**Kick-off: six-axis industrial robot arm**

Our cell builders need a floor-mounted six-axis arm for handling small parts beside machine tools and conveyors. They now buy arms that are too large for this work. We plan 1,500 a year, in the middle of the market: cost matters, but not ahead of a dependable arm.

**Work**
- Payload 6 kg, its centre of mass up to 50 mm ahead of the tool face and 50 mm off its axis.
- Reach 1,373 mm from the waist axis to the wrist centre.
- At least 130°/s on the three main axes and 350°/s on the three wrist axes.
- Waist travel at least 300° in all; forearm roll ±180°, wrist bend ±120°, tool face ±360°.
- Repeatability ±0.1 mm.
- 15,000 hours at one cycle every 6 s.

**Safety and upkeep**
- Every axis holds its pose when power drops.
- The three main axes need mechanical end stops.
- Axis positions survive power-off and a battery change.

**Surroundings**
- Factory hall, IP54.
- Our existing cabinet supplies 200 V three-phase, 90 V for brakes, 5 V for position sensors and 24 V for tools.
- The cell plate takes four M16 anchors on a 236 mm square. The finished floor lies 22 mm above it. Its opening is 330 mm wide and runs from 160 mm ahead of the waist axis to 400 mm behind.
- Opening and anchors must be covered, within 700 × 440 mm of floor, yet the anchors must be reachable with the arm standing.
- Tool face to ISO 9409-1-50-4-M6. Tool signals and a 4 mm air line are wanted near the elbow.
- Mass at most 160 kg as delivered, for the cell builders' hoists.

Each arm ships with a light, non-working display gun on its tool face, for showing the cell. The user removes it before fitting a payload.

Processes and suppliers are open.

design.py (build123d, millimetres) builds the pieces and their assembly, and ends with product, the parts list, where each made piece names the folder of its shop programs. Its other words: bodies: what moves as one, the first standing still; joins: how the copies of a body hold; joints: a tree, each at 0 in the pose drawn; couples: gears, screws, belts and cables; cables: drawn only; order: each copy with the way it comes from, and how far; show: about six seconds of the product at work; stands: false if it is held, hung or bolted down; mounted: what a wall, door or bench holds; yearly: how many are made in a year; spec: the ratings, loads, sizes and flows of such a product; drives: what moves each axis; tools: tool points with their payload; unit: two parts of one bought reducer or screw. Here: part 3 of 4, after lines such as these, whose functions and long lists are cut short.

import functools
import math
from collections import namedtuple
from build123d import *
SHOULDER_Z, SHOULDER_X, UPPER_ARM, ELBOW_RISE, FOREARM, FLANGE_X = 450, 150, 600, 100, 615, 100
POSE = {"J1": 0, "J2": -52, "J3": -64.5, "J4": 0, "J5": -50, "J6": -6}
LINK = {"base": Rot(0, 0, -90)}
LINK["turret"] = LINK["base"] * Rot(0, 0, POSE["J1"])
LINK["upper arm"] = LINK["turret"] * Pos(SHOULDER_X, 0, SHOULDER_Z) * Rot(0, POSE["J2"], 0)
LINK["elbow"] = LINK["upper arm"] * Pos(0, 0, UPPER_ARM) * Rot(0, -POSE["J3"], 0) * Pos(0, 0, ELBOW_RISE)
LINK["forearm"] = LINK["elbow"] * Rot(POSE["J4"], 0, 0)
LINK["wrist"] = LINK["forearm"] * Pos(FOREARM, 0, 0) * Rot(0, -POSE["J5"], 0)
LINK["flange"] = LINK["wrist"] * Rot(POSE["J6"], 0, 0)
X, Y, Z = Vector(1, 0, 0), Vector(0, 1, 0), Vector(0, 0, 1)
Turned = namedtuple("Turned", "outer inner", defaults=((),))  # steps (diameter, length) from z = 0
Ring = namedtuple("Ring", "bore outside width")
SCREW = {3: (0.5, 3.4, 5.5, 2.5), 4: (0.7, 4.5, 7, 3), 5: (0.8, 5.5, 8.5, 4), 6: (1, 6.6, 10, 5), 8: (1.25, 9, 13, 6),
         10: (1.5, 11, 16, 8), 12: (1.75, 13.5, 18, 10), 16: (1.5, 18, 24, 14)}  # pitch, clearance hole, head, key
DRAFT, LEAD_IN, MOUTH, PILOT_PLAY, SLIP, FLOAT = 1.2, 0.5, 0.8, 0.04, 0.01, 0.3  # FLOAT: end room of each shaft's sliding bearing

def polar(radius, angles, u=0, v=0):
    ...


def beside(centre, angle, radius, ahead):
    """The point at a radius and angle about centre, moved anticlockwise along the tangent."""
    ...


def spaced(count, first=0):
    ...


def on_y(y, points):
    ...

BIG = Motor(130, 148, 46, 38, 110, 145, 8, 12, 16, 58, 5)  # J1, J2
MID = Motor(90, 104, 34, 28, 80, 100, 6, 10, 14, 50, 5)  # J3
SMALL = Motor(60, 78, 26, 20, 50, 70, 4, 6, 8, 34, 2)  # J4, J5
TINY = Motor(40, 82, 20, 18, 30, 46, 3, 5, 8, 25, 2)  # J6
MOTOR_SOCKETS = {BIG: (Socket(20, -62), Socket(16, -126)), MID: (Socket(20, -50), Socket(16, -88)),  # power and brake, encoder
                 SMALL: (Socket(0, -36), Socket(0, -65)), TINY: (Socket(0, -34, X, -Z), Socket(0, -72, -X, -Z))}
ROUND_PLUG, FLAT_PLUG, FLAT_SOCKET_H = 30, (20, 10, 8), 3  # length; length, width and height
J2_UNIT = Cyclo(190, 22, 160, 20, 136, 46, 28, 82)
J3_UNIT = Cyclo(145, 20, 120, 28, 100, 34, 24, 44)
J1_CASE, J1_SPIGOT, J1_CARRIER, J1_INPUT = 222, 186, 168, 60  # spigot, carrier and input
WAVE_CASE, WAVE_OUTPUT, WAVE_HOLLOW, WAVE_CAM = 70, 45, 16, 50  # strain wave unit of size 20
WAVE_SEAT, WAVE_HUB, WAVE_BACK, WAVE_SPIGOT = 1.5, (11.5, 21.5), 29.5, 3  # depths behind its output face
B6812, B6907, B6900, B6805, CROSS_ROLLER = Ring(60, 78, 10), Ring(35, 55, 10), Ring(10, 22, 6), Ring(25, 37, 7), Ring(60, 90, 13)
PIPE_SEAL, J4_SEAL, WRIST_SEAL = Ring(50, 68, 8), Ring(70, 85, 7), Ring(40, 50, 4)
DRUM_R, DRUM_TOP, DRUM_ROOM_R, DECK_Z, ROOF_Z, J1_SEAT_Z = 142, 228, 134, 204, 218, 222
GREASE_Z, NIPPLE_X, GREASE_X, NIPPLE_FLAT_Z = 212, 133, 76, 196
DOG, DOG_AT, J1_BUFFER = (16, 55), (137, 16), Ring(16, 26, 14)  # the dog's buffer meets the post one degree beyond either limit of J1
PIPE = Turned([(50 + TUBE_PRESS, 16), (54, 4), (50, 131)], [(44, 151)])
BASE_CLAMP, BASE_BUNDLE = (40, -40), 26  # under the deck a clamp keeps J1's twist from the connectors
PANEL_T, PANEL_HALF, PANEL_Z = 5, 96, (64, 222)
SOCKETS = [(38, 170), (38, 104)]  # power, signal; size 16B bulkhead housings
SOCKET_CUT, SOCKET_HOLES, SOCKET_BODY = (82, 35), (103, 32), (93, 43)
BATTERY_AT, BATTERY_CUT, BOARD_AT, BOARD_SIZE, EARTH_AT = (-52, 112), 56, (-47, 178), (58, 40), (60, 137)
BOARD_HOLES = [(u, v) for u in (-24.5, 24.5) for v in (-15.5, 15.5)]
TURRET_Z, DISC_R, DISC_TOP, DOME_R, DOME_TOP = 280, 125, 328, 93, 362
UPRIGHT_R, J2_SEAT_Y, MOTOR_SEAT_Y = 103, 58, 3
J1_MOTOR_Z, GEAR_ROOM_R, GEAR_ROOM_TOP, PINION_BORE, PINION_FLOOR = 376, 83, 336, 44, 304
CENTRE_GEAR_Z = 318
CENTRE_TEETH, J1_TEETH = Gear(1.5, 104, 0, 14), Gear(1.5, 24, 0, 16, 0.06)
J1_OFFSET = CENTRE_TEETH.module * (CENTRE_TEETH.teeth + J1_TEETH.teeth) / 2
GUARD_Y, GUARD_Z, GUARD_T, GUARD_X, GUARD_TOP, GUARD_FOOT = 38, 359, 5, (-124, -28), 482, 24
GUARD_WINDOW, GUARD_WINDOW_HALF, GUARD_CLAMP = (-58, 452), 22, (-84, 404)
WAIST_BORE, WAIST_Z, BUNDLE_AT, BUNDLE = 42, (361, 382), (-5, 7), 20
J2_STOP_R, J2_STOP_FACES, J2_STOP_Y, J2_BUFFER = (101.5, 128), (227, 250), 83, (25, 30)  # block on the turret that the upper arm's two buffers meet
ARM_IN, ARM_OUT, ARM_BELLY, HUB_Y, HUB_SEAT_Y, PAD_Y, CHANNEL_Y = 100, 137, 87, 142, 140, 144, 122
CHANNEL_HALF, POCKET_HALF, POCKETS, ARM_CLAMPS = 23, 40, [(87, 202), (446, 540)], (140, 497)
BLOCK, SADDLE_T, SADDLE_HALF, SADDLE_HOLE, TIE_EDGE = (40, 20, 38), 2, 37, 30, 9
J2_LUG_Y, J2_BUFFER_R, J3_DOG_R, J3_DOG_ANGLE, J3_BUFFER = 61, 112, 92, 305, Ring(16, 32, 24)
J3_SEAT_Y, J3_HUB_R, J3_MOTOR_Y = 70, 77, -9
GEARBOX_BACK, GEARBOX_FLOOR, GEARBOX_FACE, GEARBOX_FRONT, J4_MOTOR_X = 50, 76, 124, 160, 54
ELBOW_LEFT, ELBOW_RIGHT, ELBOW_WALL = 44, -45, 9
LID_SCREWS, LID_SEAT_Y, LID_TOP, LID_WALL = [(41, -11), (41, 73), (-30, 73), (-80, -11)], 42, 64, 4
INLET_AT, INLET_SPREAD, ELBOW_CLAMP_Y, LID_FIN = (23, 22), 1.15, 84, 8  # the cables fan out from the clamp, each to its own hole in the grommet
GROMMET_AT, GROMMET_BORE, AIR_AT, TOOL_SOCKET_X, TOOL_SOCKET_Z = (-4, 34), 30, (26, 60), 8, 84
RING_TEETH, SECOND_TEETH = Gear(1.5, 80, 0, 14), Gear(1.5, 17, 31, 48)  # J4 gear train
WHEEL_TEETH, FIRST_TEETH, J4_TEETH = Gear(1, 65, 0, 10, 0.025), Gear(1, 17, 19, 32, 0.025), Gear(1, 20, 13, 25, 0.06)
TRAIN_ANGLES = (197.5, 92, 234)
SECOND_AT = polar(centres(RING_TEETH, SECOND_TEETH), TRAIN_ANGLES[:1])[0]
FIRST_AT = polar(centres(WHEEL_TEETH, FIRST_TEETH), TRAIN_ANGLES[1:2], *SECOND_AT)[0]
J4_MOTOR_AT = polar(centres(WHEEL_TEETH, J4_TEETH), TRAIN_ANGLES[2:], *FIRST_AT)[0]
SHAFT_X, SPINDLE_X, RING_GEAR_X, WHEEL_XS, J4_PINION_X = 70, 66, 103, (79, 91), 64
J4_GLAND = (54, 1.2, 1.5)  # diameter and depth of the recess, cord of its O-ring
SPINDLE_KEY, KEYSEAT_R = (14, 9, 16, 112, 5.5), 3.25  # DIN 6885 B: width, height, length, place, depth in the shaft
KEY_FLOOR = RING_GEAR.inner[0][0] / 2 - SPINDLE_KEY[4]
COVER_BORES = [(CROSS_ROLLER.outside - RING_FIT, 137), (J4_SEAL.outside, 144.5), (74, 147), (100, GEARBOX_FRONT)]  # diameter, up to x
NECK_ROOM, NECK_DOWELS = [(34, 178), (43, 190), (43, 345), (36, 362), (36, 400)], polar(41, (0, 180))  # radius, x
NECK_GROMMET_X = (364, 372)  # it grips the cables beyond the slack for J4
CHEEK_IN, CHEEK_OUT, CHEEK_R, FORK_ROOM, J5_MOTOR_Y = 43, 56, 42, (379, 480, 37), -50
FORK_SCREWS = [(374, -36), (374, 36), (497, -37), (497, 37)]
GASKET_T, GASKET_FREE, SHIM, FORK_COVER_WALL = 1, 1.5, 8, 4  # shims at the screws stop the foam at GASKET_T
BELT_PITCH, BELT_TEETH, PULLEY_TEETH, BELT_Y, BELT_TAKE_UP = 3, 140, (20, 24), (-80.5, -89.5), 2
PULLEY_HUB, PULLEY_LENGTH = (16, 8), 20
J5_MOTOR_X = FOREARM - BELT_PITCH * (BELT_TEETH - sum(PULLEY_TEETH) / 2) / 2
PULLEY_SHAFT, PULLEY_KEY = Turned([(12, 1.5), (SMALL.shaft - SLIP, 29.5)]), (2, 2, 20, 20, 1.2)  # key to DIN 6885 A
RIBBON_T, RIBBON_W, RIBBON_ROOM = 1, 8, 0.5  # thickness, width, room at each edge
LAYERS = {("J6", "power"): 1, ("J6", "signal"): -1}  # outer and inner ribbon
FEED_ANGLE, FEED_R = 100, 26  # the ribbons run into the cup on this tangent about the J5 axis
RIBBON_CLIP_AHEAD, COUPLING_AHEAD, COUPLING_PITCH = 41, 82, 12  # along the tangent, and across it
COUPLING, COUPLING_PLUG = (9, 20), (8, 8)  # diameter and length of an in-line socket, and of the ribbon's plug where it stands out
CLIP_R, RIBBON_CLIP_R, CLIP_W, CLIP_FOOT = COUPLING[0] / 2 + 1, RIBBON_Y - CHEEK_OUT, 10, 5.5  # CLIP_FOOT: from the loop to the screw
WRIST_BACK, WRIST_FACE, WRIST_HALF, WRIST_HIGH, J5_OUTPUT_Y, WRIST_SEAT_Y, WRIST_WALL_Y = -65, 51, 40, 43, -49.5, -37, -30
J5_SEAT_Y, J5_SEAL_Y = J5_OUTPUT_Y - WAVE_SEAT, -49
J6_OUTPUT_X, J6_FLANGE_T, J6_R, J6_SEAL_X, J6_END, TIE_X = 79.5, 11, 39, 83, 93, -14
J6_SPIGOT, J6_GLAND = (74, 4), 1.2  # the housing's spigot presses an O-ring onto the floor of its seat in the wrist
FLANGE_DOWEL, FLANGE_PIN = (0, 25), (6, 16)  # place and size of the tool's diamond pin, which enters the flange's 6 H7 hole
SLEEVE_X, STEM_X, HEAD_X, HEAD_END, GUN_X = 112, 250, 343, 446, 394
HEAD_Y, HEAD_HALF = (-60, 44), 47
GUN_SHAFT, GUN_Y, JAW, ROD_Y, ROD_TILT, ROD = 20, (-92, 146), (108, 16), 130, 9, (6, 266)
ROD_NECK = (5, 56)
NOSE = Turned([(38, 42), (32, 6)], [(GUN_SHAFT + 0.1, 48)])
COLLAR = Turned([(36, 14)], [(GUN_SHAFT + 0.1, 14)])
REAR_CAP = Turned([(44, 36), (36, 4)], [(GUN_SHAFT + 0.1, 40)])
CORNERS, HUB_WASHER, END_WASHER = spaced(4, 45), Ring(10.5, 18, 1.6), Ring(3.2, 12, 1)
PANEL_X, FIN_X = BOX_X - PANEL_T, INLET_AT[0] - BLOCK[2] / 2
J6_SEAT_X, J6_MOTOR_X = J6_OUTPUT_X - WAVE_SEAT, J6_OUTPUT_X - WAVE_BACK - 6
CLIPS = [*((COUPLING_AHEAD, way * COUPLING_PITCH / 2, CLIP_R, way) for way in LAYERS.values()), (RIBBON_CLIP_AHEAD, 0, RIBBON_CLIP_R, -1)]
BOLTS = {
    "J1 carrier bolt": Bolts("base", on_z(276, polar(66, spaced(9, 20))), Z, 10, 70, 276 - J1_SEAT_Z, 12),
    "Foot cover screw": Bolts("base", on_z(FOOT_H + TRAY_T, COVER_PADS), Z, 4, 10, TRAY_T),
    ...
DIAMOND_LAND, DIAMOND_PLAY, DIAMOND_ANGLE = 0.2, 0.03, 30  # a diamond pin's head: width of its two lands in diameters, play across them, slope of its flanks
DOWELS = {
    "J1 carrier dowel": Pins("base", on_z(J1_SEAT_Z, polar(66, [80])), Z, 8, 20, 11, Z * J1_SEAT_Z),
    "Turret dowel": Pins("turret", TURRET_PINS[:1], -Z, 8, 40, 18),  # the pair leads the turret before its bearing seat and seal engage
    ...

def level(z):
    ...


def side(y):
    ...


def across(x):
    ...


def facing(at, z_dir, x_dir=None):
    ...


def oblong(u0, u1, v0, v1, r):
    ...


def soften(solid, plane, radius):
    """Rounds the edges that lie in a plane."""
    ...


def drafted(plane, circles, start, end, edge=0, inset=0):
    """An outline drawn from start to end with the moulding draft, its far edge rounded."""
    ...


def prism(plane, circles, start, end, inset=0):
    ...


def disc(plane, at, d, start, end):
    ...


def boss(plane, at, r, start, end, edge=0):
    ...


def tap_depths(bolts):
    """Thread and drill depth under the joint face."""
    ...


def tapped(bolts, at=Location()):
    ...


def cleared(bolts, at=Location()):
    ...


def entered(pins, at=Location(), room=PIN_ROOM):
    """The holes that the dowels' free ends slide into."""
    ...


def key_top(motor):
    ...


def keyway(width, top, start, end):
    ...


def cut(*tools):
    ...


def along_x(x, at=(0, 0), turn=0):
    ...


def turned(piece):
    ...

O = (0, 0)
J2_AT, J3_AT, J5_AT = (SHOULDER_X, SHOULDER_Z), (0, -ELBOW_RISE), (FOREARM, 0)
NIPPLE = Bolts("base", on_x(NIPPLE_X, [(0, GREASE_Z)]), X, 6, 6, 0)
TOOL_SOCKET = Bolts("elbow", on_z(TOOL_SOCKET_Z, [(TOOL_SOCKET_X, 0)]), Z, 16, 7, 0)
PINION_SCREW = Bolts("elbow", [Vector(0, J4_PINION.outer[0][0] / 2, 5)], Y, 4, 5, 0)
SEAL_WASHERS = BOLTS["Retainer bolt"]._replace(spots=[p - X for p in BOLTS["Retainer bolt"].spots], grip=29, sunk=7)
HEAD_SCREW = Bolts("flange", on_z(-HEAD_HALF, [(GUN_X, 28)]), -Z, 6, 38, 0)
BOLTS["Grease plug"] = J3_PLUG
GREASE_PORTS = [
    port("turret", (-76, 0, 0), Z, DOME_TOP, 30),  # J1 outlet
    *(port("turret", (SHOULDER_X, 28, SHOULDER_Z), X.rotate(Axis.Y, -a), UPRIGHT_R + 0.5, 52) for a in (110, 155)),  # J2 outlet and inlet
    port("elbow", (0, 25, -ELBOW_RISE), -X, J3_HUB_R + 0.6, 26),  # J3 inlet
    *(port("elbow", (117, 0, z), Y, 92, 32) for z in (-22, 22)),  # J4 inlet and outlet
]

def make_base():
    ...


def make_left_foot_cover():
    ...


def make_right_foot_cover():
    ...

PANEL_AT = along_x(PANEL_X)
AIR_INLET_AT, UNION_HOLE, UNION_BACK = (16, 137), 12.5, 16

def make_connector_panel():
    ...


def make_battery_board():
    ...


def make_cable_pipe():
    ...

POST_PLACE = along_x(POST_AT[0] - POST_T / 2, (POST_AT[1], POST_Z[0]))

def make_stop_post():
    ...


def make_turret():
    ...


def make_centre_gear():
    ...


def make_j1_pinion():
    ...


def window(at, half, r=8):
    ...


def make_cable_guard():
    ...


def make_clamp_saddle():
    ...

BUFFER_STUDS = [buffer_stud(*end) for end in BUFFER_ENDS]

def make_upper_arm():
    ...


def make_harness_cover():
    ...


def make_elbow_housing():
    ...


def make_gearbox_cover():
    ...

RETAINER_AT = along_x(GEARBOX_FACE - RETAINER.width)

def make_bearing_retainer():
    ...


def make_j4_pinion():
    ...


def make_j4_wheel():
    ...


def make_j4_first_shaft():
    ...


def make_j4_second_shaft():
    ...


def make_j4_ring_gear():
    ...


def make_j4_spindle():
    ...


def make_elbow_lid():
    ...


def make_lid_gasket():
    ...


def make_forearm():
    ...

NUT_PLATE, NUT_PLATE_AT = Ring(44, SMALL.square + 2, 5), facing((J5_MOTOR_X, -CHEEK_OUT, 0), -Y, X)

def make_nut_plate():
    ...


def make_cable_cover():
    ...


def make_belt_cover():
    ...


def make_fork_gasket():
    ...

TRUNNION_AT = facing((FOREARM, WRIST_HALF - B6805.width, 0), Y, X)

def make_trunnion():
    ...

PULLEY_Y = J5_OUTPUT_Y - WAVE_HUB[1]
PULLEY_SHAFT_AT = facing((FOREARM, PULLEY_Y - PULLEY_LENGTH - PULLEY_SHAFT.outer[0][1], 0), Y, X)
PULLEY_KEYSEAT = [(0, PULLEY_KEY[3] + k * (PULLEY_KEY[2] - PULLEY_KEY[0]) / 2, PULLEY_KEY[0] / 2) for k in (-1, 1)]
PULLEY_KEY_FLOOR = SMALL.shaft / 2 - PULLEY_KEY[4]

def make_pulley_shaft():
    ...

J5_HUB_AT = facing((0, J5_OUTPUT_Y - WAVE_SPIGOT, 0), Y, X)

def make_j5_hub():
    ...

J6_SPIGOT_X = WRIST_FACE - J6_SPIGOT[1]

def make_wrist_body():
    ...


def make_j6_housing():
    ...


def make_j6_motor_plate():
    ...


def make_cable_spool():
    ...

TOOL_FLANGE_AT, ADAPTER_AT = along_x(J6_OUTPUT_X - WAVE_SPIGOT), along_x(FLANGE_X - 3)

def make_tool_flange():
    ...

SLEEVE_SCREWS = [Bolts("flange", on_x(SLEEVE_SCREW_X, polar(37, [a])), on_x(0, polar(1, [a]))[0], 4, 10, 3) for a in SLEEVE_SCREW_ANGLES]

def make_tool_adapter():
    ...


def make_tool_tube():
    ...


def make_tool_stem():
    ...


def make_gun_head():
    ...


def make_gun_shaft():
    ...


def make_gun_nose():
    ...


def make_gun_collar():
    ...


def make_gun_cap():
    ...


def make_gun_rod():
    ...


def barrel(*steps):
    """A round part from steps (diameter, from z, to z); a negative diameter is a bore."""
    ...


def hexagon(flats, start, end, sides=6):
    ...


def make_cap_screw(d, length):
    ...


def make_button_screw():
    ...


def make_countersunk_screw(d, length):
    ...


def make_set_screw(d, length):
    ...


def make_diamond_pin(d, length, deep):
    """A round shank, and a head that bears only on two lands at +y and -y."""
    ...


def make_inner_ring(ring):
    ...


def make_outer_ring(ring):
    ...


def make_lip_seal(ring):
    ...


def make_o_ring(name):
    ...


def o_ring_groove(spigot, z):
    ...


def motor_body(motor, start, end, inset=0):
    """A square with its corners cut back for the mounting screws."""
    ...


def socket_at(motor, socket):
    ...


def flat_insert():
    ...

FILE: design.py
def motor_socket(motor, number):
    """A threaded stub, or a flat block with a lip for the plug's latches."""
    socket, width = MOTOR_SOCKETS[motor][number], FLAT_PLUG[1]
    flat = [prism(level, centred(16, width - 1, 1), -1, FLAT_SOCKET_H), prism(level, centred(16, width + 0.6, 1), FLAT_SOCKET_H / 2, FLAT_SOCKET_H), flat_insert()]
    return [solid.moved(socket_at(motor, socket)) for solid in ([disc(level, O, socket.thread, -1, 6)] if socket.thread else flat)]


@functools.cache
def make_motor_stator(motor):
    back, half = motor.brake - motor.length, motor.square / 2
    with BuildPart() as stator:
        add(prism(level, oblong(-half, half, -half, half, 1), -motor.flange, 0) & disc(level, O, motor.circle + SCREW[motor.bolt][2] + 2, -motor.flange, 0))
        add([motor_body(motor, back, -motor.flange), *motor_socket(motor, 0)])
        add(disc(level, O, motor.spigot - PILOT_PLAY, 0, 5 if motor.key > 2 else 3))
        cut(disc(level, O, motor.square / 2 + 1, back + 8, -12), disc(level, O, motor.shaft + 6.06, back, 6))
        with PolarLocations(motor.circle / 2, 4, 45):
            Hole(SCREW[motor.bolt][1] / 2)
        if motor.key > 2:
            cut(o_ring_groove(motor.spigot, 2.5))
    return stator.part


@functools.cache
def make_motor_rotor(motor):
    back = motor.brake - motor.length
    with BuildPart() as rotor:
        add(barrel((motor.shaft + 6, -motor.length - 6, 6 if motor.key > 2 else 4), (motor.square / 2, back + 8.05, -12.05), (motor.shaft, 0, motor.reach),
                   (0.6 * motor.square, back - 6, back - 2), (0.5 * motor.square, -motor.length - 7, -motor.length - 6)))  # shaft, magnets, brake disc, code disc
        add(keyway(motor.key, key_top(motor), 0.55 * motor.reach, motor.reach - 1))
        if motor.key > 2:
            cut(disc(level, O, 6, motor.reach - 16, motor.reach))
    return rotor.part


@functools.cache
def make_motor_brake(motor):
    front = motor.brake - motor.length
    with BuildPart() as brake:
        add([motor_body(motor, -motor.length, front), *motor_socket(motor, 1)])
        cut(disc(level, O, 0.6 * motor.square + 2, front - 6.3, front), disc(level, O, motor.shaft + 8, -motor.length, front))
    return brake.part


@functools.cache
def make_motor_encoder(motor):
    foot, brim, top, size = -motor.length, -motor.length - motor.cap / 4, -motor.length - motor.cap, motor.square
    collar = brim - motor.cap / 5
    with BuildPart() as cap:
        add(soften(motor_body(motor, brim, foot), level(brim), motor.cap / 8))
        add(soften(Solid.make_cone(0.43 * size, 0.36 * size, brim - top, Plane((0, 0, brim), z_dir=-Z)), level(top), motor.cap / 12))
        cut([Solid.make_cone(0.5 * size, 0.545 * size, collar - top, Plane((*at, collar), z_dir=-Z)) for at in polar(0.86 * size, spaced(8))])  # flutes
        cut(disc(level, O, 0.56 * motor.square, top + 3, foot))
    return cap.part


def make_plug(thread):
    return barrel((thread + 3, 1, ROUND_PLUG / 2), (thread, 1, ROUND_PLUG), (-thread, 1, 6))

def make_flat_plug():
    (length, width, height), lip = FLAT_PLUG, FLAT_SOCKET_H / 2
    top, latch = FLAT_SOCKET_H + height, width / 2 + 0.4
    with BuildPart() as plug:
        add(prism(level, centred(length, width, 2), FLAT_SOCKET_H, top))
        with BuildSketch(Plane.YZ):
            Polygon((latch, 0.2), (latch + 1, 0.2), (latch + 1, top), (latch - 1, top), (latch - 1, top - 1), (latch, top - 1), (latch, lip), (latch - 0.6, lip), align=None)
            mirror(about=Plane.YZ)
        extrude(amount=4, both=True)
        cut(flat_insert())
    return plug.part


def make_j1_reducer_case():
    with BuildPart() as case:
        add(barrel((J1_CASE, DRUM_TOP + 2, TURRET_Z), (J1_SPIGOT - 0.15, TURRET_Z, TURRET_Z + 7), (-J1_CARRIER - 0.06, 0, 300), (-J1_CARRIER - 14, 242, 268)))
        cut(tapped(BOLTS["J1 case bolt"]), entered(DOWELS["Turret dowel"]), entered(DOWELS["Turret diamond pin"]), o_ring_groove(J1_SPIGOT, TURRET_Z + 3.5))
    return case.part


def make_j1_reducer_carrier():
    with BuildPart() as carrier:
        add(barrel((J1_CARRIER - PILOT_PLAY, J1_SEAT_Z, 287), (J1_CARRIER + 13, 242.05, 267.95), (-J1_INPUT - 0.06, 0, 300), (-J1_INPUT - 16, 250, 262)))
        cut(cleared(BOLTS["J1 carrier bolt"]), entered(DOWELS["J1 carrier dowel"]), disc(level, (GREASE_X, 0), 6, J1_SEAT_Z, 287), o_ring_groove(J1_CARRIER, J1_SEAT_Z + 3))
    return carrier.part


def make_j1_reducer_input():
    with BuildPart() as sleeve:
        add(barrel((J1_INPUT - PILOT_PLAY, 240, CENTRE_GEAR_Z + 3.5), (J1_INPUT + 15, 250.05, 261.95), (94, CENTRE_GEAR_Z - 10, CENTRE_GEAR_Z), (-53, 0, 330)))
        cut(tapped(BOLTS["Centre gear screw"]))
    return sleeve.part


J2_UNIT_AT, J3_UNIT_AT = facing((SHOULDER_X, J2_SEAT_Y, SHOULDER_Z), Y, X), facing((0, J3_SEAT_Y, -ELBOW_RISE), Y, X)
J2_CARRIER_AT, J3_CARRIER_AT = facing((0, J2_SEAT_Y, 0), Y, X), facing((0, J3_SEAT_Y, UPPER_ARM), Y, X)


def make_reducer_case(unit, bolts, at):
    with BuildPart() as case:
        add(barrel((unit.outside, 0, unit.flange), (unit.spigot - PILOT_PLAY, -unit.depth, unit.face - 7), (-unit.carrier - 0.06, -50, 50), (-unit.carrier - 12, -6, 16)))
        cut(cleared(BOLTS[bolts], at), o_ring_groove(unit.spigot, -10))
    return case.part


def make_reducer_carrier(unit, patterns, dowel, at):
    with BuildPart() as carrier:
        add(barrel((unit.carrier - PILOT_PLAY, 2 - unit.depth, unit.face), (unit.carrier + 11, -5.95, 15.95), (-unit.input - 0.1, -50, 50)))
        cut(disc(level, O, unit.seal + 5.8, unit.face - 2, unit.face) - disc(level, O, unit.seal - 0.8, 0, unit.face))
        cut(*(tapped(BOLTS[name], at) for name in patterns), entered(DOWELS[dowel], at))
    return carrier.part


def make_reducer_input(unit, motor, face):
    with BuildPart() as gear:
        add(barrel((unit.input, face + 6, 24), (-motor.shaft, face, face + motor.reach + 1), (-6.6, face, 24), (-12, face + motor.reach + 12, 24)))
        cut(keyway(motor.key, key_top(motor) + 0.3, face, face + motor.reach + 1))
    return gear.part


J6_UNIT_AT, J5_UNIT_AT = along_x(J6_OUTPUT_X), facing((0, J5_OUTPUT_Y, 0), Y, X)


@functools.cache
def make_wave_case():
    with BuildPart() as case:
        add(barrel((WAVE_CASE - PILOT_PLAY, -WAVE_BACK, -WAVE_SEAT), (-WAVE_OUTPUT - 0.06, -8, 0), (-54, -7, -3), (-WAVE_CAM - 1.2, -24.5, -8), (-36.06, -30, 0), (-41, -28, -26)))
        cut(cleared(BOLTS["J6 case screw"], J6_UNIT_AT))
    return case.part


@functools.cache
def make_wave_output():
    with BuildPart() as output:
        add(barrel((WAVE_OUTPUT, -9, 0), (53, -6.95, -3.05), (WAVE_CAM + 1, -23, -8.2), (-WAVE_CAM - 0.1, -23, -9), (-WAVE_HOLLOW, -9, 0)))
        cut(tapped(BOLTS["J6 output screw"], J6_UNIT_AT))
    return output.part


@functools.cache
def make_wave_generator():
    with BuildPart() as generator:
        front, back = WAVE_HUB
        add(barrel((22, -back, -front), (WAVE_CAM, -back, -15), (36, 0.5 - WAVE_BACK, -back), (40, -27.95, -26.05), (-29, -WAVE_BACK, -back), (-TINY.shaft, -30, 0)))
        cut(keyway(TINY.key, key_top(TINY) + 0.2, -30, 0))
    return generator.part


def pulley_r(teeth):
    return teeth * BELT_PITCH / math.tau - 0.38


def make_pulley(teeth, *holes):
    (hub, low), high, r = PULLEY_HUB, PULLEY_LENGTH, pulley_r(teeth)
    with BuildPart() as pulley:
        add(barrel((hub, 0, low), (2 * r, low, high), (2 * r + 5, low, low + 1), (2 * r + 5, high - 1, high), (-SMALL.shaft, 0, high)))
        cut([disc(level, at, 1.8, low + 1, high - 1) for at in polar(r - 0.3, spaced(teeth))], keyway(SMALL.key, key_top(SMALL) + 0.2, 0, high), *holes)
    return pulley.part


def make_belt():
    wheels = [(x, 0, pulley_r(teeth)) for x, teeth in zip((J5_MOTOR_X, FOREARM), PULLEY_TEETH)]
    with BuildPart() as belt:
        add(prism(side, wheels, *BELT_Y, inset=-1.3))
        cut(prism(side, wheels, *BELT_Y))
    return belt.part


def make_locknut():
    with BuildPart() as nut:
        add(barrel((58, 0, 9), (-40, 0, 9)))
        with PolarLocations(29, 4):
            Box(5, 6, 20, mode=Mode.SUBTRACT)
    return nut.part


def make_spindle_key():
    width, height, length = SPINDLE_KEY[:3]
    with BuildPart() as key:
        Box(length, width, height, align=(Align.CENTER, Align.CENTER, Align.MIN))
    return key.part


def make_pulley_key():
    with BuildPart() as key:
        add(prism(across, PULLEY_KEYSEAT, PULLEY_KEY_FLOOR, PULLEY_KEY_FLOOR + PULLEY_KEY[1]))
    return key.part


def make_ring(ring):
    return barrel((ring.outside, 0, ring.width), (-ring.bore, 0, ring.width))


def centred(width, height, r):
    return oblong(-width / 2, width / 2, -height / 2, height / 2, r)


def make_bulkhead_socket():
    with BuildPart() as socket:
        add([prism(level, centred(SOCKET_BODY[0] + 20, SOCKET_BODY[1], 4), 0, 4), prism(level, centred(*SOCKET_BODY, 5), 0, 28), prism(level, centred(SOCKET_CUT[0] - 1, SOCKET_CUT[1] - 1, 3), -14, 0)])
        with GridLocations(*SOCKET_HOLES, 2, 2):
            Hole(SCREW[4][1] / 2)
    return socket.part


def make_hood():
    with BuildPart() as hood:
        add([drafted(level, centred(*SOCKET_BODY, 6), 28, 84, 8), hexagon(32, 84, 94), boss(level, O, 14, 94, 112, 5)])
        add([prism(across, oblong(-11, 11, 28, 66, 4), k * (SOCKET_BODY[0] / 2 - 3), k * (SOCKET_BODY[0] / 2 + 5)) for k in (-1, 1)])  # latches
    return hood.part


def make_battery_case():
    with BuildPart() as case:
        add([prism(level, centred(BATTERY_CUT - 1, BATTERY_CUT - 1, 6), -50, 0), prism(level, centred(62, 74, 6), 0, 3)])
        cut([disc(level, at, d, start, end) for at in CELLS for d, start, end in ((26, -47, 3), (6, -50, -47))])
        cut([prism(level, oblong(x - 2, x + 2, -9, 9, 0.3), 0, 1.5) for x in (-32.2, 32.2)])  # ledges for the lid's hooks
        with GridLocations(0, 66, 1, 2):
            Hole(1.7)
    return case.part


def make_battery_lid():
    with BuildPart() as lid:
        add(drafted(level, centred(56, 56, 8), 3, 12, 3))
        with BuildSketch(Plane.XZ):
            Polygon((31.1, 0.2), (32.1, 0.2), (32.1, 11), (24, 11), (24, 10), (31.1, 10), (31.1, 1.5), (30.5, 1.5), align=None)
            mirror(about=Plane.YZ)
        extrude(amount=8, both=True)
    return lid.part


CELLS = polar(18.6, CORNERS)


def make_earth_lug():
    with BuildPart() as lug:
        add(barrel((10, 0, 1), (-5.3, 0, 1)))
        add([prism(level, oblong(3, 13, -2.5, 2.5, 1), 0, 1), disc(level, (11, 0), 4.5, 0, 12)])
    return lug.part


def make_coupling():
    (d, length), (plug, out) = COUPLING, COUPLING_PLUG
    return barrel((d, -length / 2, length / 2), (plug, length / 2, length / 2 + out))


def make_air_union():
    with BuildPart() as union:
        add([disc(level, O, 12, -UNION_BACK, 0), hexagon(14, 0, 5), disc(level, O, 10, 5, 12)])
        Hole(2)
    return union.part


def make_thin_nut():
    with BuildPart() as nut:
        add(hexagon(18, 0, 6))
        Hole(6)
    return nut.part


def cable_holes(plane, places, start, end):
    return [disc(plane, at, WIRES[name][0], start, end) for name, at in places.items()]


def make_waist_grommet():
    low, high = WAIST_Z
    with BuildPart() as grommet:
        add(barrel((WAIST_BORE + 0.6, low, high), (WAIST_BORE + 4, low - 2, low), (WAIST_BORE + 8, high, high + 2)))
        cut(disc(level, BUNDLE_AT, BUNDLE, low - 2, high + 2))
        cut(cable_holes(level, {name: Vector(BUNDLE_AT) + Vector(at) for name, at in BESIDE_BUNDLE.items()}, low - 2, high + 2))
    return grommet.part


def make_edge_grommet():
    shape = window(GUARD_WINDOW, GUARD_WINDOW_HALF)
    with BuildPart() as grommet:
        add([prism(side, shape, GUARD_Y, GUARD_Y + GUARD_T), *(prism(side, shape, y, y + 1.5, inset=-3) for y in (GUARD_Y - 1.5, GUARD_Y + GUARD_T))])
        cut(prism(side, shape, 0, 50, inset=1.5))
    return grommet.part


def make_split_grommet(wall, places):
    with BuildPart() as grommet:
        add(barrel((GROMMET_BORE + 0.6, -wall, 0), (GROMMET_BORE + 4, 0, 2), (GROMMET_BORE + 4, -wall - 2, -wall)))
        cut(cable_holes(level, places, -wall - 2, 2))
    return grommet.part


def make_neck_grommet():
    with BuildPart() as grommet:
        add(disc(across, O, 2 * NECK_ROOM[-1][0] + 2, *NECK_GROMMET_X))
        cut(cable_holes(across, IN_NECK, *NECK_GROMMET_X))
    return grommet.part


def p_clip(r, opening):
    half, screw = CLIP_W / 2, r + CLIP_FOOT
    with BuildPart() as clip:
        add([disc(across, (0, r), 2 * r, -half, half), prism(level, oblong(-half, half, 0, screw + half, 1), 0, 2)])
        cut(opening, disc(level, (0, screw), SCREW[4][1], 0, 2))
    return clip.part


def make_cable_clip():
    return p_clip(CLIP_R, disc(across, (0, CLIP_R), COUPLING[0], -CLIP_W, CLIP_W))


def make_ribbon_clip():
    return p_clip(RIBBON_CLIP_R, prism(across, oblong(-RIBBON_T, RIBBON_T, RIBBON_CLIP_R - RIBBON_W / 2, RIBBON_CLIP_R + RIBBON_W / 2, 0.3), -CLIP_W, CLIP_W))


def make_cable_tie():
    body = motor_body(TINY, 0, 1).faces().sort_by(Axis.Z)[0]
    held = [(v.X, v.Y, 0.05) for v in body.vertices() if v.X < TINY.square / 2 - 1] + [(TINY.square / 2 + 2.5, z, 2.5) for z in (-5, 5)]
    held.sort(key=lambda circle: math.atan2(circle[1], circle[0]))
    with BuildPart() as tie:
        add(prism(across, held, TIE_X - 1.8, TIE_X + 1.8, inset=-1))
        cut(prism(across, held, TIE_X - 1.8, TIE_X + 1.8))
    return tie.part


def make_fitting(thread, length, flats, high):
    """A grease nipple or round socket: a threaded stem, a hexagon and a nose."""
    with BuildPart() as fitting:
        add([disc(level, O, thread, -length, 0), hexagon(flats, 0, 5), boss(level, O, 0.42 * flats, 5, high, 1)])
        cut(disc(level, O, thread / 2, -length, high - 2))
    return fitting.part


def make_clamp_block(bore=BUNDLE):
    with BuildPart() as block:
        add(prism(side, oblong(-BLOCK[0] / 2, BLOCK[0] / 2, 0, BLOCK[2] + 1.5, 3.5), -BLOCK[1] / 2 - 3, BLOCK[1] / 2 + 3))
        cut(disc(side, (0, BLOCK[2] / 2), bore, -20, 20))
    return block.part


# ---------------------------------------------------------------- where things sit
def meshing(gear, turn, mate, toward):
    """The angle at which mate's teeth fall between those of gear, which stands at turn; mate lies in the direction toward."""
    return toward + 180 + 180 / mate.teeth + (toward - turn) * gear.teeth / mate.teeth


def on_feed(ahead, aside, y):
    """A point beside the tangent on which the ribbons run into the cup."""
    return on_y(y, [beside(J5_AT, FEED_ANGLE, FEED_R + aside, ahead)])[0]


BASE, TURRET, ARM, ELBOW, FORE, WRIST, FLANGE = LINK.values()
J1_TURN = meshing(CENTRE_TEETH, 0, J1_TEETH, -90)
SECOND_TURN = meshing(RING_TEETH, POSE["J4"], SECOND_TEETH, TRAIN_ANGLES[0])
FIRST_TURN = meshing(WHEEL_TEETH, SECOND_TURN, FIRST_TEETH, TRAIN_ANGLES[1])
J4_TURN = meshing(WHEEL_TEETH, FIRST_TURN, J4_TEETH, TRAIN_ANGLES[2])
MOTORS = {  # size, the link that carries it, place, the rotor's turn
    "J1": (BIG, "turret", TURRET * facing((0, -J1_OFFSET, J1_MOTOR_Z), -Z, -X), 180 - J1_TURN),
    "J2": (BIG, "turret", TURRET * facing((SHOULDER_X, MOTOR_SEAT_Y, SHOULDER_Z), Y, -Z), 0),
    "J3": (MID, "elbow", ELBOW * facing((0, J3_MOTOR_Y, -ELBOW_RISE), Y, -X), 0),
    "J4": (SMALL, "elbow", ELBOW * along_x(J4_MOTOR_X, J4_MOTOR_AT, 90), J4_TURN - 90),
    "J5": (SMALL, "forearm", FORE * facing((J5_MOTOR_X, J5_MOTOR_Y, 0), -Y, -X), 0),
    "J6": (TINY, "wrist", WRIST * along_x(J6_MOTOR_X, O, 90), -90),
}
PLUGS = {(axis, kind): (socket.thread, at * socket_at(motor, socket)) for axis, (motor, _, at, _) in MOTORS.items() for kind, socket in zip(("power", "signal"), MOTOR_SOCKETS[motor])}
WIRES = {  # diameter, connector, place in the connector
    ("J1", "power"): (8, 0, (-28, -7)), ("J2", "power"): (8, 0, (-28, 7)), ("J3", "power"): (7, 0, (-10, 0)),
    ("J4", "power"): (5, 0, (8, -7)), ("J5", "power"): (5, 0, (8, 7)), ("J6", "power"): (5, 0, (24, 0)),
    ("J1", "signal"): (5, 1, (-24, 0)), ("J2", "signal"): (5, 1, (-16, 0)), ("J3", "signal"): (5, 1, (-8, 0)),
    ("J4", "signal"): (4, 1, (0, 0)), ("J5", "signal"): (4, 1, (8, 0)), ("J6", "signal"): (4, 1, (16, 0)),
    "tool": (5, 1, (28, 0)), "air": (4, 1, (AIR_INLET_AT[0] - SOCKETS[1][0], AIR_INLET_AT[1] - SOCKETS[1][1])),
}
ROUND_THE_CORE = [("J4", "signal"), ("J5", "power"), ("J5", "signal"), ("J6", "power"), ("J6", "signal"), "tool", "air", ("J3", "signal"), ("J4", "power")]
IN_BUNDLE = {("J3", "power"): O} | dict(zip(ROUND_THE_CORE, polar(7.4, spaced(9))))
BESIDE_BUNDLE = {("J1", "power"): (-3, -20), ("J1", "signal"): (5, -23), ("J2", "power"): (14, -18), ("J2", "signal"): (20, -11)}
IN_BASE = dict(zip(WIRES, polar(4.5, spaced(3)) + polar(10.5, spaced(11))))
IN_INLET = {name: (INLET_SPREAD * u, INLET_SPREAD * v) for name, (u, v) in IN_BUNDLE.items()}
IN_OUTLET = {("J3", "power"): (-6, -3), ("J3", "signal"): (-4, 7), ("J4", "power"): (7, 3), ("J4", "signal"): (4, -7)}
IN_NECK = {("J5", "power"): (-14, 25), ("J5", "signal"): (15, 25), ("J6", "power"): (8, 4), ("J6", "signal"): (8, -4)}
FEED = on_y(0, polar(1, [FEED_ANGLE - 90]))[0]
CLIP_PLACES = [FORE * facing(on_feed(ahead, aside, CHEEK_OUT), Y, -way * FEED) for ahead, aside, _, way in CLIPS]
COUPLINGS = {name: on_feed(COUPLING_AHEAD, way * COUPLING_PITCH / 2, CHEEK_OUT + CLIP_R) for name, way in LAYERS.items()}
CLAMPS = [TURRET * facing((GUARD_CLAMP[0], GUARD_Y + GUARD_T, GUARD_CLAMP[1]), Y, X), *(ARM * facing((0, CHANNEL_Y, z), Y, X) for z in ARM_CLAMPS),
          ELBOW * facing((FIN_X, ELBOW_CLAMP_Y, INLET_AT[1]), X, Z), BASE * facing((*BASE_CLAMP, DECK_Z), -Z, X)]
SHAFT_BEARINGS = [ELBOW * along_x(x, at) for at in (FIRST_AT, SECOND_AT) for x in (SHAFT_X, GEARBOX_FACE + FLOAT)]
PULLEYS = [FORE * facing((x, PULLEY_Y, 0), -Y, key) for x, key in ((J5_MOTOR_X, -X), (FOREARM, X))]
GUN_PARTS = {"Gun cap": (REAR_CAP, HEAD_Y[0] + 8, -Y), "Gun collar": (COLLAR, HEAD_Y[1], Y), "Gun nose": (NOSE, HEAD_Y[1] + 14, Y)}
GUN_AT = {name: FLANGE * facing((GUN_X, y, 0), way, -Z) for name, (_, y, way) in GUN_PARTS.items()}
GUN_SHAFT_AT = FLANGE * Pos(GUN_X, GUN_Y[0], 0) * Rot(0, ROD_TILT, 0) * facing((0, 0, 0), Y, X)


def screws(name, make=make_cap_screw):
    bolts = BOLTS[name]
    return [LINK[bolts.link] * facing(p, bolts.up) * make(bolts.d, bolts.length) for p in bolts.spots]


def dowels(name):
    pins = DOWELS[name]
    return [LINK[pins.link] * facing(p - pins.up * pins.deep, pins.up) * turned(Turned([(pins.d, pins.length)])) for p in pins.spots]


def diamond_pins(name):
    pins = DOWELS[name]
    return [LINK[pins.link] * facing(p - pins.up * pins.deep, pins.up, pins.about - p) * make_diamond_pin(pins.d, pins.length, pins.deep) for p in pins.spots]


def dog_buffer(name, ring):
    dog = DOWELS[name]
    return LINK[dog.link] * facing(dog.spots[0] + dog.up * (dog.length - dog.deep), -dog.up) * make_ring(ring._replace(bore=ring.bore - 0.4))


def motor_parts(make, *axes):
    return [at * Rot(0, 0, turn * (make is make_motor_rotor)) * make(motor) for motor, _, at, turn in (MOTORS[a] for a in axes)]


def outside_panel(at):
    return BASE * facing((PANEL_X, *at), -X, Y)


UNIONS = [outside_panel(AIR_INLET_AT), ELBOW * side(ELBOW_RIGHT).location * Pos(*AIR_AT)]

if __name__ == "__main__":
    saddle, block, j4_wheel, fork_gasket = make_clamp_saddle(), make_clamp_block(), make_j4_wheel(), make_fork_gasket()
    shim = make_ring(Ring(4.1, SHIM, GASKET_T))
    assembly = Compound(children=[
        BASE * make_base(),  # Base-1
        BASE * make_left_foot_cover(),  # Left foot cover-1
        BASE * make_right_foot_cover(),  # Right foot cover-1
        BASE * PANEL_AT * make_connector_panel(),  # Connector panel-1
        BASE * along_x(PANEL_X + 10, BOARD_AT) * make_battery_board(),  # Battery board-1
        *[BASE * along_x(PANEL_X, BOARD_AT) * Pos(*at) * barrel((4.2, 0, 10), (-3, 0, 10)) for at in BOARD_HOLES],  # Standoff
        *[outside_panel(at) * make_bulkhead_socket() for at in SOCKETS],  # Bulkhead socket
        *[outside_panel(at) * make_hood() for at in SOCKETS],  # Connector hood
        outside_panel(BATTERY_AT) * make_battery_case(),  # Battery case-1
        outside_panel(BATTERY_AT) * make_battery_lid(),  # Battery lid-1
        *[outside_panel(BATTERY_AT) * Pos(*at) * barrel((25.8, -47, 3)) for at in CELLS],  # Cell
        outside_panel(EARTH_AT) * make_earth_lug(),  # Earth lug-1
        *[at * make_air_union() for at in UNIONS],  # Air fitting
        UNIONS[0] * Pos(0, 0, -PANEL_T - 6) * make_thin_nut(),  # Air fitting nut-1
        BASE * facing(NIPPLE.spots[0], X) * make_fitting(6, 6, 11, 20),  # Grease nipple-1
        BASE * Pos(0, 0, J1_SEAT_Z - PIPE.outer[0][1]) * make_cable_pipe(),  # Cable pipe-1
        BASE * POST_PLACE * make_stop_post(),  # Stop post-1
        dog_buffer("Stop dog", J1_BUFFER),  # J1 buffer-1
        *[ARM * facing(stud.spots[0], stud.up) * barrel((J2_BUFFER[0], 0, J2_BUFFER[1]), (stud.d, -stud.length, 0)) for stud in BUFFER_STUDS],  # J2 buffer
        dog_buffer("J3 stop dog", J3_BUFFER),  # J3 buffer-1
        BASE * make_j1_reducer_carrier(),  # J1 reducer carrier-1
        TURRET * make_j1_reducer_case(),  # J1 reducer case-1
        TURRET * make_j1_reducer_input(),  # J1 reducer input-1
        TURRET * Pos(0, 0, TURRET_Z + 3.5) * make_o_ring("J1"),  # J1 O-ring-1
        BASE * Pos(0, 0, J1_SEAT_Z + 3) * make_o_ring("J1 carrier"),  # J1 carrier O-ring-1
        TURRET * Pos(0, 0, CENTRE_GEAR_Z) * make_centre_gear(),  # Centre gear-1
        TURRET * Pos(0, 0, GEAR_ROOM_TOP) * make_inner_ring(B6812),  # Centre bearing inner-1
        TURRET * Pos(0, 0, GEAR_ROOM_TOP) * make_outer_ring(B6812),  # Centre bearing outer-1
        TURRET * Pos(0, 0, GEAR_ROOM_TOP + 11) * make_lip_seal(PIPE_SEAL),  # Pipe seal-1
        TURRET * make_turret(),  # Turret-1
        TURRET * Pos(0, -J1_OFFSET, CENTRE_GEAR_Z - 1) * Rot(0, 0, J1_TURN) * make_j1_pinion(),  # J1 pinion-1
        TURRET * Pos(0, -J1_OFFSET, CENTRE_GEAR_Z - 3) * barrel((22, 0, 2), (-6.6, 0, 2)),  # Pinion washer-1
        TURRET * make_cable_guard(),  # Cable guard-1
        TURRET * make_edge_grommet(),  # Edge grommet-1
        TURRET * make_waist_grommet(),  # Waist grommet-1
        *motor_parts(make_motor_stator, "J1", "J2"),  # Main motor stator
        *motor_parts(make_motor_rotor, "J1", "J2"),  # Main motor rotor
        *motor_parts(make_motor_brake, "J1", "J2"),  # Main motor brake
        *motor_parts(make_motor_encoder, "J1", "J2"),  # Main motor encoder
        *motor_parts(make_motor_stator, "J3"),  # Elbow motor stator
        *motor_parts(make_motor_rotor, "J3"),  # Elbow motor rotor
        *motor_parts(make_motor_brake, "J3"),  # Elbow motor brake
        *motor_parts(make_motor_encoder, "J3"),  # Elbow motor encoder
        *motor_parts(make_motor_stator, "J4", "J5"),  # Wrist motor stator
        *motor_parts(make_motor_rotor, "J4", "J5"),  # Wrist motor rotor
        *motor_parts(make_motor_brake, "J4", "J5"),  # Wrist motor brake
        *motor_parts(make_motor_encoder, "J4", "J5"),  # Wrist motor encoder
        *motor_parts(make_motor_stator, "J6"),  # Flange motor stator
        *motor_parts(make_motor_rotor, "J6"),  # Flange motor rotor
        *motor_parts(make_motor_brake, "J6"),  # Flange motor brake
        *motor_parts(make_motor_encoder, "J6"),  # Flange motor encoder
        *[MOTORS[axis][2] * Pos(0, 0, 2.5) * make_o_ring("Main motor") for axis in ("J1", "J2")],  # Main motor O-ring
        MOTORS["J3"][2] * Pos(0, 0, 2.5) * make_o_ring("Elbow motor"),  # Elbow motor O-ring-1
        MOTORS["J4"][2] * Pos(0, 0, J4_GLAND[1] / 2) * make_o_ring("Wrist motor"),  # Wrist motor O-ring-1
        *[at * make_plug(20) for size, at in PLUGS.values() if size == 20],  # Power plug
        *[at * make_plug(16) for size, at in PLUGS.values() if size == 16],  # Signal plug
        *[PLUGS[axis, "power"][1] * make_flat_plug() for axis in ("J4", "J5", "J6")],  # Wrist power plug
        *[PLUGS[axis, "signal"][1] * make_flat_plug() for axis in ("J4", "J5", "J6")],  # Wrist signal plug
        TURRET * J2_UNIT_AT * make_reducer_case(J2_UNIT, "J2 case bolt", J2_UNIT_AT),  # J2 reducer case-1
        ARM * J2_CARRIER_AT * make_reducer_carrier(J2_UNIT, ["J2 hub bolt", "J2 pin screw"], "J2 dowel", J2_CARRIER_AT),  # J2 reducer carrier-1
        MOTORS["J2"][2] * Pos(0, 0, J2_SEAT_Y - MOTOR_SEAT_Y) * make_reducer_input(J2_UNIT, BIG, MOTOR_SEAT_Y - J2_SEAT_Y),  # J2 reducer input-1
        TURRET * J2_UNIT_AT * Pos(0, 0, -10) * make_o_ring("J2"),  # J2 O-ring-1
        ARM * J2_CARRIER_AT * Pos(0, 0, J2_UNIT.face - 1) * make_o_ring("J2 carrier"),  # J2 carrier O-ring-1
        ARM * make_upper_arm(),  # Upper arm-1
        *[ARM * facing(p, -Y) * make_ring(HUB_WASHER) for p in BOLTS["J2 hub bolt"].spots + BOLTS["J3 hub bolt"].spots],  # Hub washer
        ARM * make_harness_cover(),  # Harness cover-1
        *[at * saddle for at in CLAMPS],  # Clamp saddle
        *[at * block for at in CLAMPS[:-1]],  # Clamp block
        CLAMPS[-1] * make_clamp_block(BASE_BUNDLE),  # Base clamp block-1
        ELBOW * J3_UNIT_AT * make_reducer_case(J3_UNIT, "J3 case bolt", J3_UNIT_AT),  # J3 reducer case-1
        ARM * J3_CARRIER_AT * make_reducer_carrier(J3_UNIT, ["J3 hub bolt"], "J3 dowel", J3_CARRIER_AT),  # J3 reducer carrier-1
        MOTORS["J3"][2] * Pos(0, 0, J3_SEAT_Y - J3_MOTOR_Y) * make_reducer_input(J3_UNIT, MID, J3_MOTOR_Y - J3_SEAT_Y),  # J3 reducer input-1
        ELBOW * J3_UNIT_AT * Pos(0, 0, -10) * make_o_ring("J3"),  # J3 O-ring-1
        ARM * J3_CARRIER_AT * Pos(0, 0, J3_UNIT.face - 1) * make_o_ring("J3 carrier"),  # J3 carrier O-ring-1
        ELBOW * make_elbow_housing(),  # Elbow housing-1
        ELBOW * make_gearbox_cover(),  # Gearbox cover-1
        ELBOW * make_elbow_lid(),  # Elbow lid-1
        ELBOW * side(LID_SEAT_Y + GASKET_FREE).location * make_lid_gasket(),  # Lid gasket-1
        *[ELBOW * facing(p, Y) * shim for p in on_y(LID_SEAT_Y, LID_SCREWS)],  # Lid shim
        ELBOW * side(LID_TOP - LID_WALL).location * Pos(*INLET_AT) * make_split_grommet(LID_WALL, IN_INLET),  # Lid grommet-1
        *[LINK[plug.link] * facing(plug.spots[0], plug.up) * make_set_screw(plug.d, plug.length) for plug, _ in GREASE_PORTS],  # Port plug

        *[ELBOW * facing(p, X) * barrel((9, 0, 1), (-5.2, 0, 1)) for p in SEAL_WASHERS.spots],  # Sealing washer
        ELBOW * side(ELBOW_RIGHT).location * Pos(*GROMMET_AT) * make_split_grommet(ELBOW_WALL, IN_OUTLET),  # Grommet-1
        ELBOW * Pos(TOOL_SOCKET.spots[0]) * make_fitting(16, 7, 19, 14),  # Tool socket-1
        ELBOW * along_x(J4_PINION_X, J4_MOTOR_AT, J4_TURN) * make_j4_pinion(),  # J4 pinion-1
        ELBOW * along_x(J4_PINION_X, J4_MOTOR_AT, J4_TURN) * facing((0, SMALL.shaft / 2 + 4, PINION_SCREW.spots[0].Z), Y) * make_set_screw(4, 4),  # Pinion set screw-1
        ELBOW * along_x(SHAFT_X, FIRST_AT, FIRST_TURN) * make_j4_first_shaft(),  # J4 first shaft-1
        ELBOW * along_x(WHEEL_XS[0], FIRST_AT, FIRST_TURN) * j4_wheel,  # J4 wheel-1
        ELBOW * along_x(SHAFT_X, SECOND_AT, SECOND_TURN) * make_j4_second_shaft(),  # J4 second shaft-1
        ELBOW * along_x(WHEEL_XS[1], SECOND_AT, SECOND_TURN) * j4_wheel,  # J4 wheel-2
        *[at * make_inner_ring(B6900) for at in SHAFT_BEARINGS],  # Shaft bearing inner
        *[at * make_outer_ring(B6900) for at in SHAFT_BEARINGS],  # Shaft bearing outer
        FORE * along_x(RING_GEAR_X) * make_j4_ring_gear(),  # J4 ring gear-1
        FORE * along_x(SPINDLE_X) * make_j4_spindle(),  # J4 spindle-1
        FORE * facing((SPINDLE_KEY[3], KEY_FLOOR, 0), Y, X) * make_spindle_key(),  # Spindle key-1
        FORE * along_x(RING_GEAR_X - 9) * make_locknut(),  # Locknut-1
        FORE * along_x(SPINDLE_X) * make_inner_ring(B6907),  # Spindle bearing inner-1
        ELBOW * along_x(SPINDLE_X) * make_outer_ring(B6907),  # Spindle bearing outer-1
        FORE * along_x(GEARBOX_FACE) * make_inner_ring(CROSS_ROLLER),  # Roll bearing inner-1
        ELBOW * along_x(GEARBOX_FACE) * make_outer_ring(CROSS_ROLLER),  # Roll bearing outer-1
        ELBOW * RETAINER_AT * make_bearing_retainer(),  # Bearing retainer-1
        ELBOW * along_x(COVER_BORES[1][1] - J4_SEAL.width) * make_lip_seal(J4_SEAL),  # J4 seal-1
        FORE * make_forearm(),  # Forearm-1
        FORE * NUT_PLATE_AT * make_nut_plate(),  # Nut plate-1
        FORE * make_neck_grommet(),  # Neck grommet-1
        *[at * make_cable_clip() for at in CLIP_PLACES[:2]],  # Cable clip
        CLIP_PLACES[2] * make_ribbon_clip(),  # Ribbon clip-1
        FORE * facing(COUPLINGS["J6", "power"], FEED) * make_coupling(),  # J6 power connector-1
        FORE * facing(COUPLINGS["J6", "signal"], FEED) * make_coupling(),  # J6 signal connector-1
        *[FORE * facing(way * CHEEK_OUT, way, X) * Pos(*at) * shim for way in (Y, -Y) for at in FORK_SCREWS],  # Cover shim
        *[FORE * facing(way * CHEEK_OUT, way, X) * fork_gasket for way in (Y, -Y)],  # Fork gasket
        FORE * facing(Y * (CHEEK_OUT + GASKET_T), Y, X) * make_cable_cover(),  # Cable cover-1
        FORE * facing(-Y * (CHEEK_OUT + GASKET_T), -Y, X) * make_belt_cover(),  # Belt cover-1
        *[at * make_wave_case() for at in (FORE * Pos(FOREARM, 0, 0) * J5_UNIT_AT, WRIST * J6_UNIT_AT)],  # Circular spline
        *[at * make_wave_output() for at in (WRIST * J5_UNIT_AT, FLANGE * J6_UNIT_AT)],  # Flexspline
        *[at * make_wave_generator() for at in (FORE * Pos(FOREARM, 0, 0) * J5_UNIT_AT, WRIST * J6_UNIT_AT)],  # Wave generator
        *[at * make_lip_seal(WRIST_SEAL) for at in (FORE * facing((FOREARM, J5_SEAL_Y, 0), Y), WRIST * along_x(J6_SEAL_X))],  # Wrist seal
        WRIST * J5_HUB_AT * make_j5_hub(),  # J5 hub-1
        FORE * PULLEY_SHAFT_AT * make_pulley_shaft(),  # Pulley shaft-1
        FORE * PULLEY_SHAFT_AT * make_pulley_key(),  # Pulley key-1
        FORE * facing(BOLTS["Pulley shaft screw"].spots[0], -Y) * make_ring(END_WASHER),  # Pulley shaft washer-1
        PULLEYS[0] * make_pulley(PULLEY_TEETH[0], disc(side, (0, PULLEY_HUB[1] / 2), 3, 0, 12)),  # Driving pulley-1
        PULLEYS[1] * make_pulley(PULLEY_TEETH[1]),  # Driven pulley-1
        PULLEYS[0] * facing((0, PULLEY_HUB[0] / 2, PULLEY_HUB[1] / 2), Y) * make_set_screw(3, 4),  # Pulley set screw-1
        FORE * make_belt(),  # Belt-1
        FORE * TRUNNION_AT * make_trunnion(),  # Trunnion-1
        WRIST * make_cable_spool(),  # Cable spool-1
        FORE * TRUNNION_AT * make_inner_ring(B6805),  # Trunnion bearing inner-1
        FORE * TRUNNION_AT * make_outer_ring(B6805),  # Trunnion bearing outer-1
        WRIST * make_wrist_body(),  # Wrist body-1
        WRIST * make_j6_housing(),  # J6 housing-1
        WRIST * along_x(J6_MOTOR_X) * make_j6_motor_plate(),  # J6 motor plate-1
        WRIST * along_x(J6_SPIGOT_X - J6_GLAND / 2) * make_o_ring("J6"),  # J6 O-ring-1
        WRIST * make_cable_tie(),  # Cable tie-1
        FLANGE * TOOL_FLANGE_AT * make_tool_flange(),  # Tool flange-1
        FLANGE * facing((FLANGE_X + 8, *FLANGE_DOWEL), -X, Z) * make_diamond_pin(*FLANGE_PIN, 8),  # Flange dowel-1
        FLANGE * ADAPTER_AT * make_tool_adapter(),  # Tool adapter-1
        FLANGE * along_x(SLEEVE_X) * make_tool_tube(),  # Tool tube-1
        *[FLANGE * facing(b.spots[0], b.up) * make_button_screw() for b in SLEEVE_SCREWS],  # Tube screw
        FLANGE * along_x(STEM_X) * make_tool_stem(),  # Tool stem-1
        FLANGE * make_gun_head(),  # Gun head-1
        GUN_SHAFT_AT * make_gun_shaft(),  # Gun shaft-1
        GUN_SHAFT_AT * along_x(-JAW[1] / 2, (0, ROD_Y - GUN_Y[0])) * make_gun_rod(),  # Gun rod-1
        GUN_SHAFT_AT * Pos(0, 0, ROD_Y - GUN_Y[0] + ROD_NECK[0] / 2 + 12) * make_set_screw(5, 12),  # Rod set screw-1
        GUN_AT["Gun cap"] * make_gun_cap(),  # Gun cap-1
        GUN_AT["Gun collar"] * make_gun_collar(),  # Gun collar-1
        GUN_AT["Gun nose"] * make_gun_nose(),  # Gun nose-1
        *[at * along_x(GUN_SHAFT / 2 + 8, (0, 7)) * make_set_screw(5, 8) for at in GUN_AT.values()],  # Collar set screw
        FLANGE * facing((GUN_X, HEAD_SCREW.spots[0].Y, -GUN_SHAFT / 2 - 30), -Z) * make_set_screw(6, 30),  # Head set screw-1
        *screws("J1 carrier bolt"),  # J1 carrier bolt
        *[BASE * Pos(p) * make_button_screw() for p in BOLTS["Foot cover screw"].spots],  # Foot cover screw
        *screws("Stop post bolt"),  # Stop post bolt
        *screws("Base clamp screw"),  # Base clamp screw
        *screws("Panel screw"),  # Panel screw
        *screws("Socket screw"),  # Socket screw
        *screws("Battery case screw"),  # Battery case screw
        *screws("Board screw"),  # Board screw
        *screws("Earth screw"),  # Earth screw
        *screws("Centre gear screw"),  # Centre gear screw
        *screws("J1 case bolt"),  # J1 case bolt
        *screws("J1 motor bolt"),  # J1 motor bolt
        *screws("J2 motor bolt"),  # J2 motor bolt
        *screws("J2 case bolt"),  # J2 case bolt
        *screws("J1 pinion screw"),  # J1 pinion screw
        *screws("J2 input screw"),  # J2 input screw
        *screws("J3 input screw"),  # J3 input screw
        *screws("Guard screw"),  # Guard screw
        *screws("Guard clamp screw"),  # Guard clamp screw
        *screws("J2 hub bolt"),  # J2 hub bolt
        *screws("J2 pin screw"),  # J2 pin screw
        *screws("J3 hub bolt"),  # J3 hub bolt
        *screws("Harness cover screw"),  # Harness cover screw
        *screws("Arm clamp screw"),  # Arm clamp screw
        *screws("J3 case bolt"),  # J3 case bolt
        *screws("J3 motor bolt"),  # J3 motor bolt
        *screws("J4 motor screw"),  # J4 motor screw
        *screws("Gearbox bolt"),  # Gearbox bolt
        *screws("Retainer bolt"),  # Retainer bolt
        *screws("Elbow lid screw"),  # Elbow lid screw
        *screws("Elbow clamp screw"),  # Elbow clamp screw
        *screws("Spindle bolt"),  # Spindle bolt
        *screws("J5 motor screw"),  # J5 motor screw
        *screws("J5 case screw"),  # J5 case screw
        *screws("Pulley shaft screw"),  # Pulley shaft screw
        *screws("Clip screw"),  # Clip screw
        *screws("Trunnion screw", make_countersunk_screw),  # Trunnion screw
        *screws("Left cover screw"),  # Left cover screw
        *screws("Right cover screw"),  # Right cover screw
        *screws("J5 output screw"),  # J5 output screw
        *screws("J6 housing screw"),  # J6 housing screw
        *screws("J6 case screw"),  # J6 case screw
        *screws("J6 motor screw"),  # J6 motor screw
        *screws("J6 output screw"),  # J6 output screw
        *screws("Adapter bolt"),  # Adapter bolt
        *screws("Grease plug"),  # Grease plug
        *diamond_pins("J1 carrier dowel"),  # J1 carrier dowel
        *dowels("Turret dowel"),  # Turret dowel
        *diamond_pins("Turret diamond pin"),  # Turret diamond pin
        *dowels("Gearbox dowel"),  # Gearbox dowel
        *diamond_pins("Gearbox diamond pin"),  # Gearbox diamond pin
        *diamond_pins("J2 dowel"),  # J2 dowel
        *diamond_pins("J3 dowel"),  # J3 dowel
        *dowels("Forearm dowel"),  # Forearm dowel
        *diamond_pins("Forearm diamond pin"),  # Forearm diamond pin
        *dowels("J6 dowel"),  # J6 dowel
        *dowels("Spool pin"),  # Spool pin
        *dowels("Stop dog"),  # Stop dog
        *dowels("J3 stop dog"),  # J3 stop dog
    ])


# ---------------------------------------------------------------- the product
def copies(*names):
    """Every copy of the named bolt and dowel patterns."""
    return [f"{name}-{k + 1}" for name in names for k in range(len((BOLTS | DOWELS)[name].spots))]


def each(name, *numbers):
    return [f"{name}-{k}" for k in numbers]


def first(*names):
    return [f"{name}-1" for name in names]


def point(frame, *at):
    return list((frame * Pos(*at)).position)


def direction(frame, way):
    return list((frame * Pos(way)).position - frame.position)


def thread(d, start, end, pitch=None, male=False):
    return {"male": male, "d": d, "pitch": pitch or SCREW[d][0], "from": list(start), "to": list(end)}


def threads(at, *names):
    found = []
    for bolts in (BOLTS[name] for name in names):
        found += [thread(bolts.d, *(point(at.inverse(), p - bolts.up * (bolts.grip + deep)) for deep in (0, tap_depths(bolts)[0]))) for p in bolts.spots]
    return found


def bought_diamond_pin(d, length):
    return {"bought": f"hardened diamond locating pin {d} x {length}, shank m6, head {d - DIAMOND_PLAY:g}", "finish": "steel", "grams": round(d ** 2 * length / 210, 1)}


YELLOW, BLACK, RED = "#f6d81c paint", "black paint", "#d8232e plastic"
IRON, CAST_AL, BAR_AL, GEAR_STEEL, SHEET = "cast iron", "aluminium A356", "aluminium 6061-T6", "case-hardening steel 16MnCr5", "steel DC01"
MADE = {
    (IRON, YELLOW): ["Base", "Turret"],
    (CAST_AL, YELLOW): ["Upper arm", "Elbow housing", "Elbow lid", "Gearbox cover", "Forearm", "Cable cover", "Belt cover", "Wrist body", "Gun head"],
    (SHEET, YELLOW): ["Clamp saddle"],
    ("mild steel S235", YELLOW): ["Connector panel", "Cable guard"],
    ("structural steel S355", YELLOW): ["Harness cover", "Stop post"],
    (GEAR_STEEL, "steel"): ["Centre gear", "J1 pinion", "J4 pinion", "J4 wheel", "J4 first shaft", "J4 second shaft", "J4 ring gear"],
    ("steel C45", "blackened steel"): ["Cable pipe", "J4 spindle", "Trunnion", "J5 hub", "Pulley shaft", "Tool flange"],
    ("mild steel S235", "blackened steel"): ["Nut plate"],
    ("mild steel S235", "steel"): ["Bearing retainer"],
    (BAR_AL, YELLOW): ["Tool tube"],
    (BAR_AL, "black anodised"): ["J6 housing", "Tool adapter"],
    (BAR_AL, "aluminium"): ["J6 motor plate", "Tool stem", "Gun shaft", "Gun cap", "Gun collar"],
    (BAR_AL, "#e02a24 paint"): ["Gun nose"],
    ("hardened shaft steel", "steel"): ["Gun rod"],
    ("ABS", "#85838c plastic"): ["Left foot cover", "Right foot cover"],
    ("acetal (POM)", "white plastic"): ["Cable spool"],
    ("foam", "black rubber"): ["Fork gasket", "Lid gasket"],
    ("FR4", "green"): ["Battery board"],
}
pieces = {name: {"folder": name.lower().replace(" ", "_"), "material": material, "finish": finish} for (material, finish), names in MADE.items() for name in names}
pieces |= {name: {"bought": f"ISO4762 M{b.d}x{b.length}", "finish": "blackened steel"} for name, b in BOLTS.items()}
pieces |= {name: {"bought": f"ISO2338 {p.d}x{p.length}"} if p.about is None else bought_diamond_pin(p.d, p.length) for name, p in DOWELS.items()}
pieces |= {name: {"bought": "hardened dowel pin ISO 8734 {} x {}".format(*DOG), "finish": "steel", "grams": 86} for name in ("Stop dog", "J3 stop dog")}
pieces["J4 spindle"]["threads"] = [thread(40, (0, 0, 26), (0, 0, 35), 1.5, True)]

MOTOR_NAMES = {BIG: "Main motor", MID: "Elbow motor", SMALL: "Wrist motor", TINY: "Flange motor"}
for motor, rating, grams in ((BIG, "2.5 kW 8 N m 4000 rpm", 9600), (MID, "750 W 2 N m 4000 rpm", 3800), (SMALL, "200 W 0.64 N m 4000 rpm", 1200), (TINY, "100 W 0.32 N m 5000 rpm", 600)):
    sockets = [[thread(s.thread, *(point(socket_at(motor, s), 0, 0, z) for z in (6, 0)), 1, True)] * bool(s.thread) for s in MOTOR_SOCKETS[motor]]
    shaft_end = [thread(6, (0, 0, motor.reach), (0, 0, motor.reach - 16))] * (motor.key > 2)
    for part, finish, share, holes in (("stator", BLACK, 0.52, sockets[0]), ("rotor", "steel", 0.24, shaft_end), ("brake", BLACK, 0.21, sockets[1]), ("encoder", RED, 0.03, [])):
        pieces[f"{MOTOR_NAMES[motor]} {part}"] = {"bought": f"AC servo motor 200 V {rating}, {motor.square} square, with 90 V brake and absolute encoder",
                                                   "finish": finish, "grams": round(grams * share), "threads": holes}
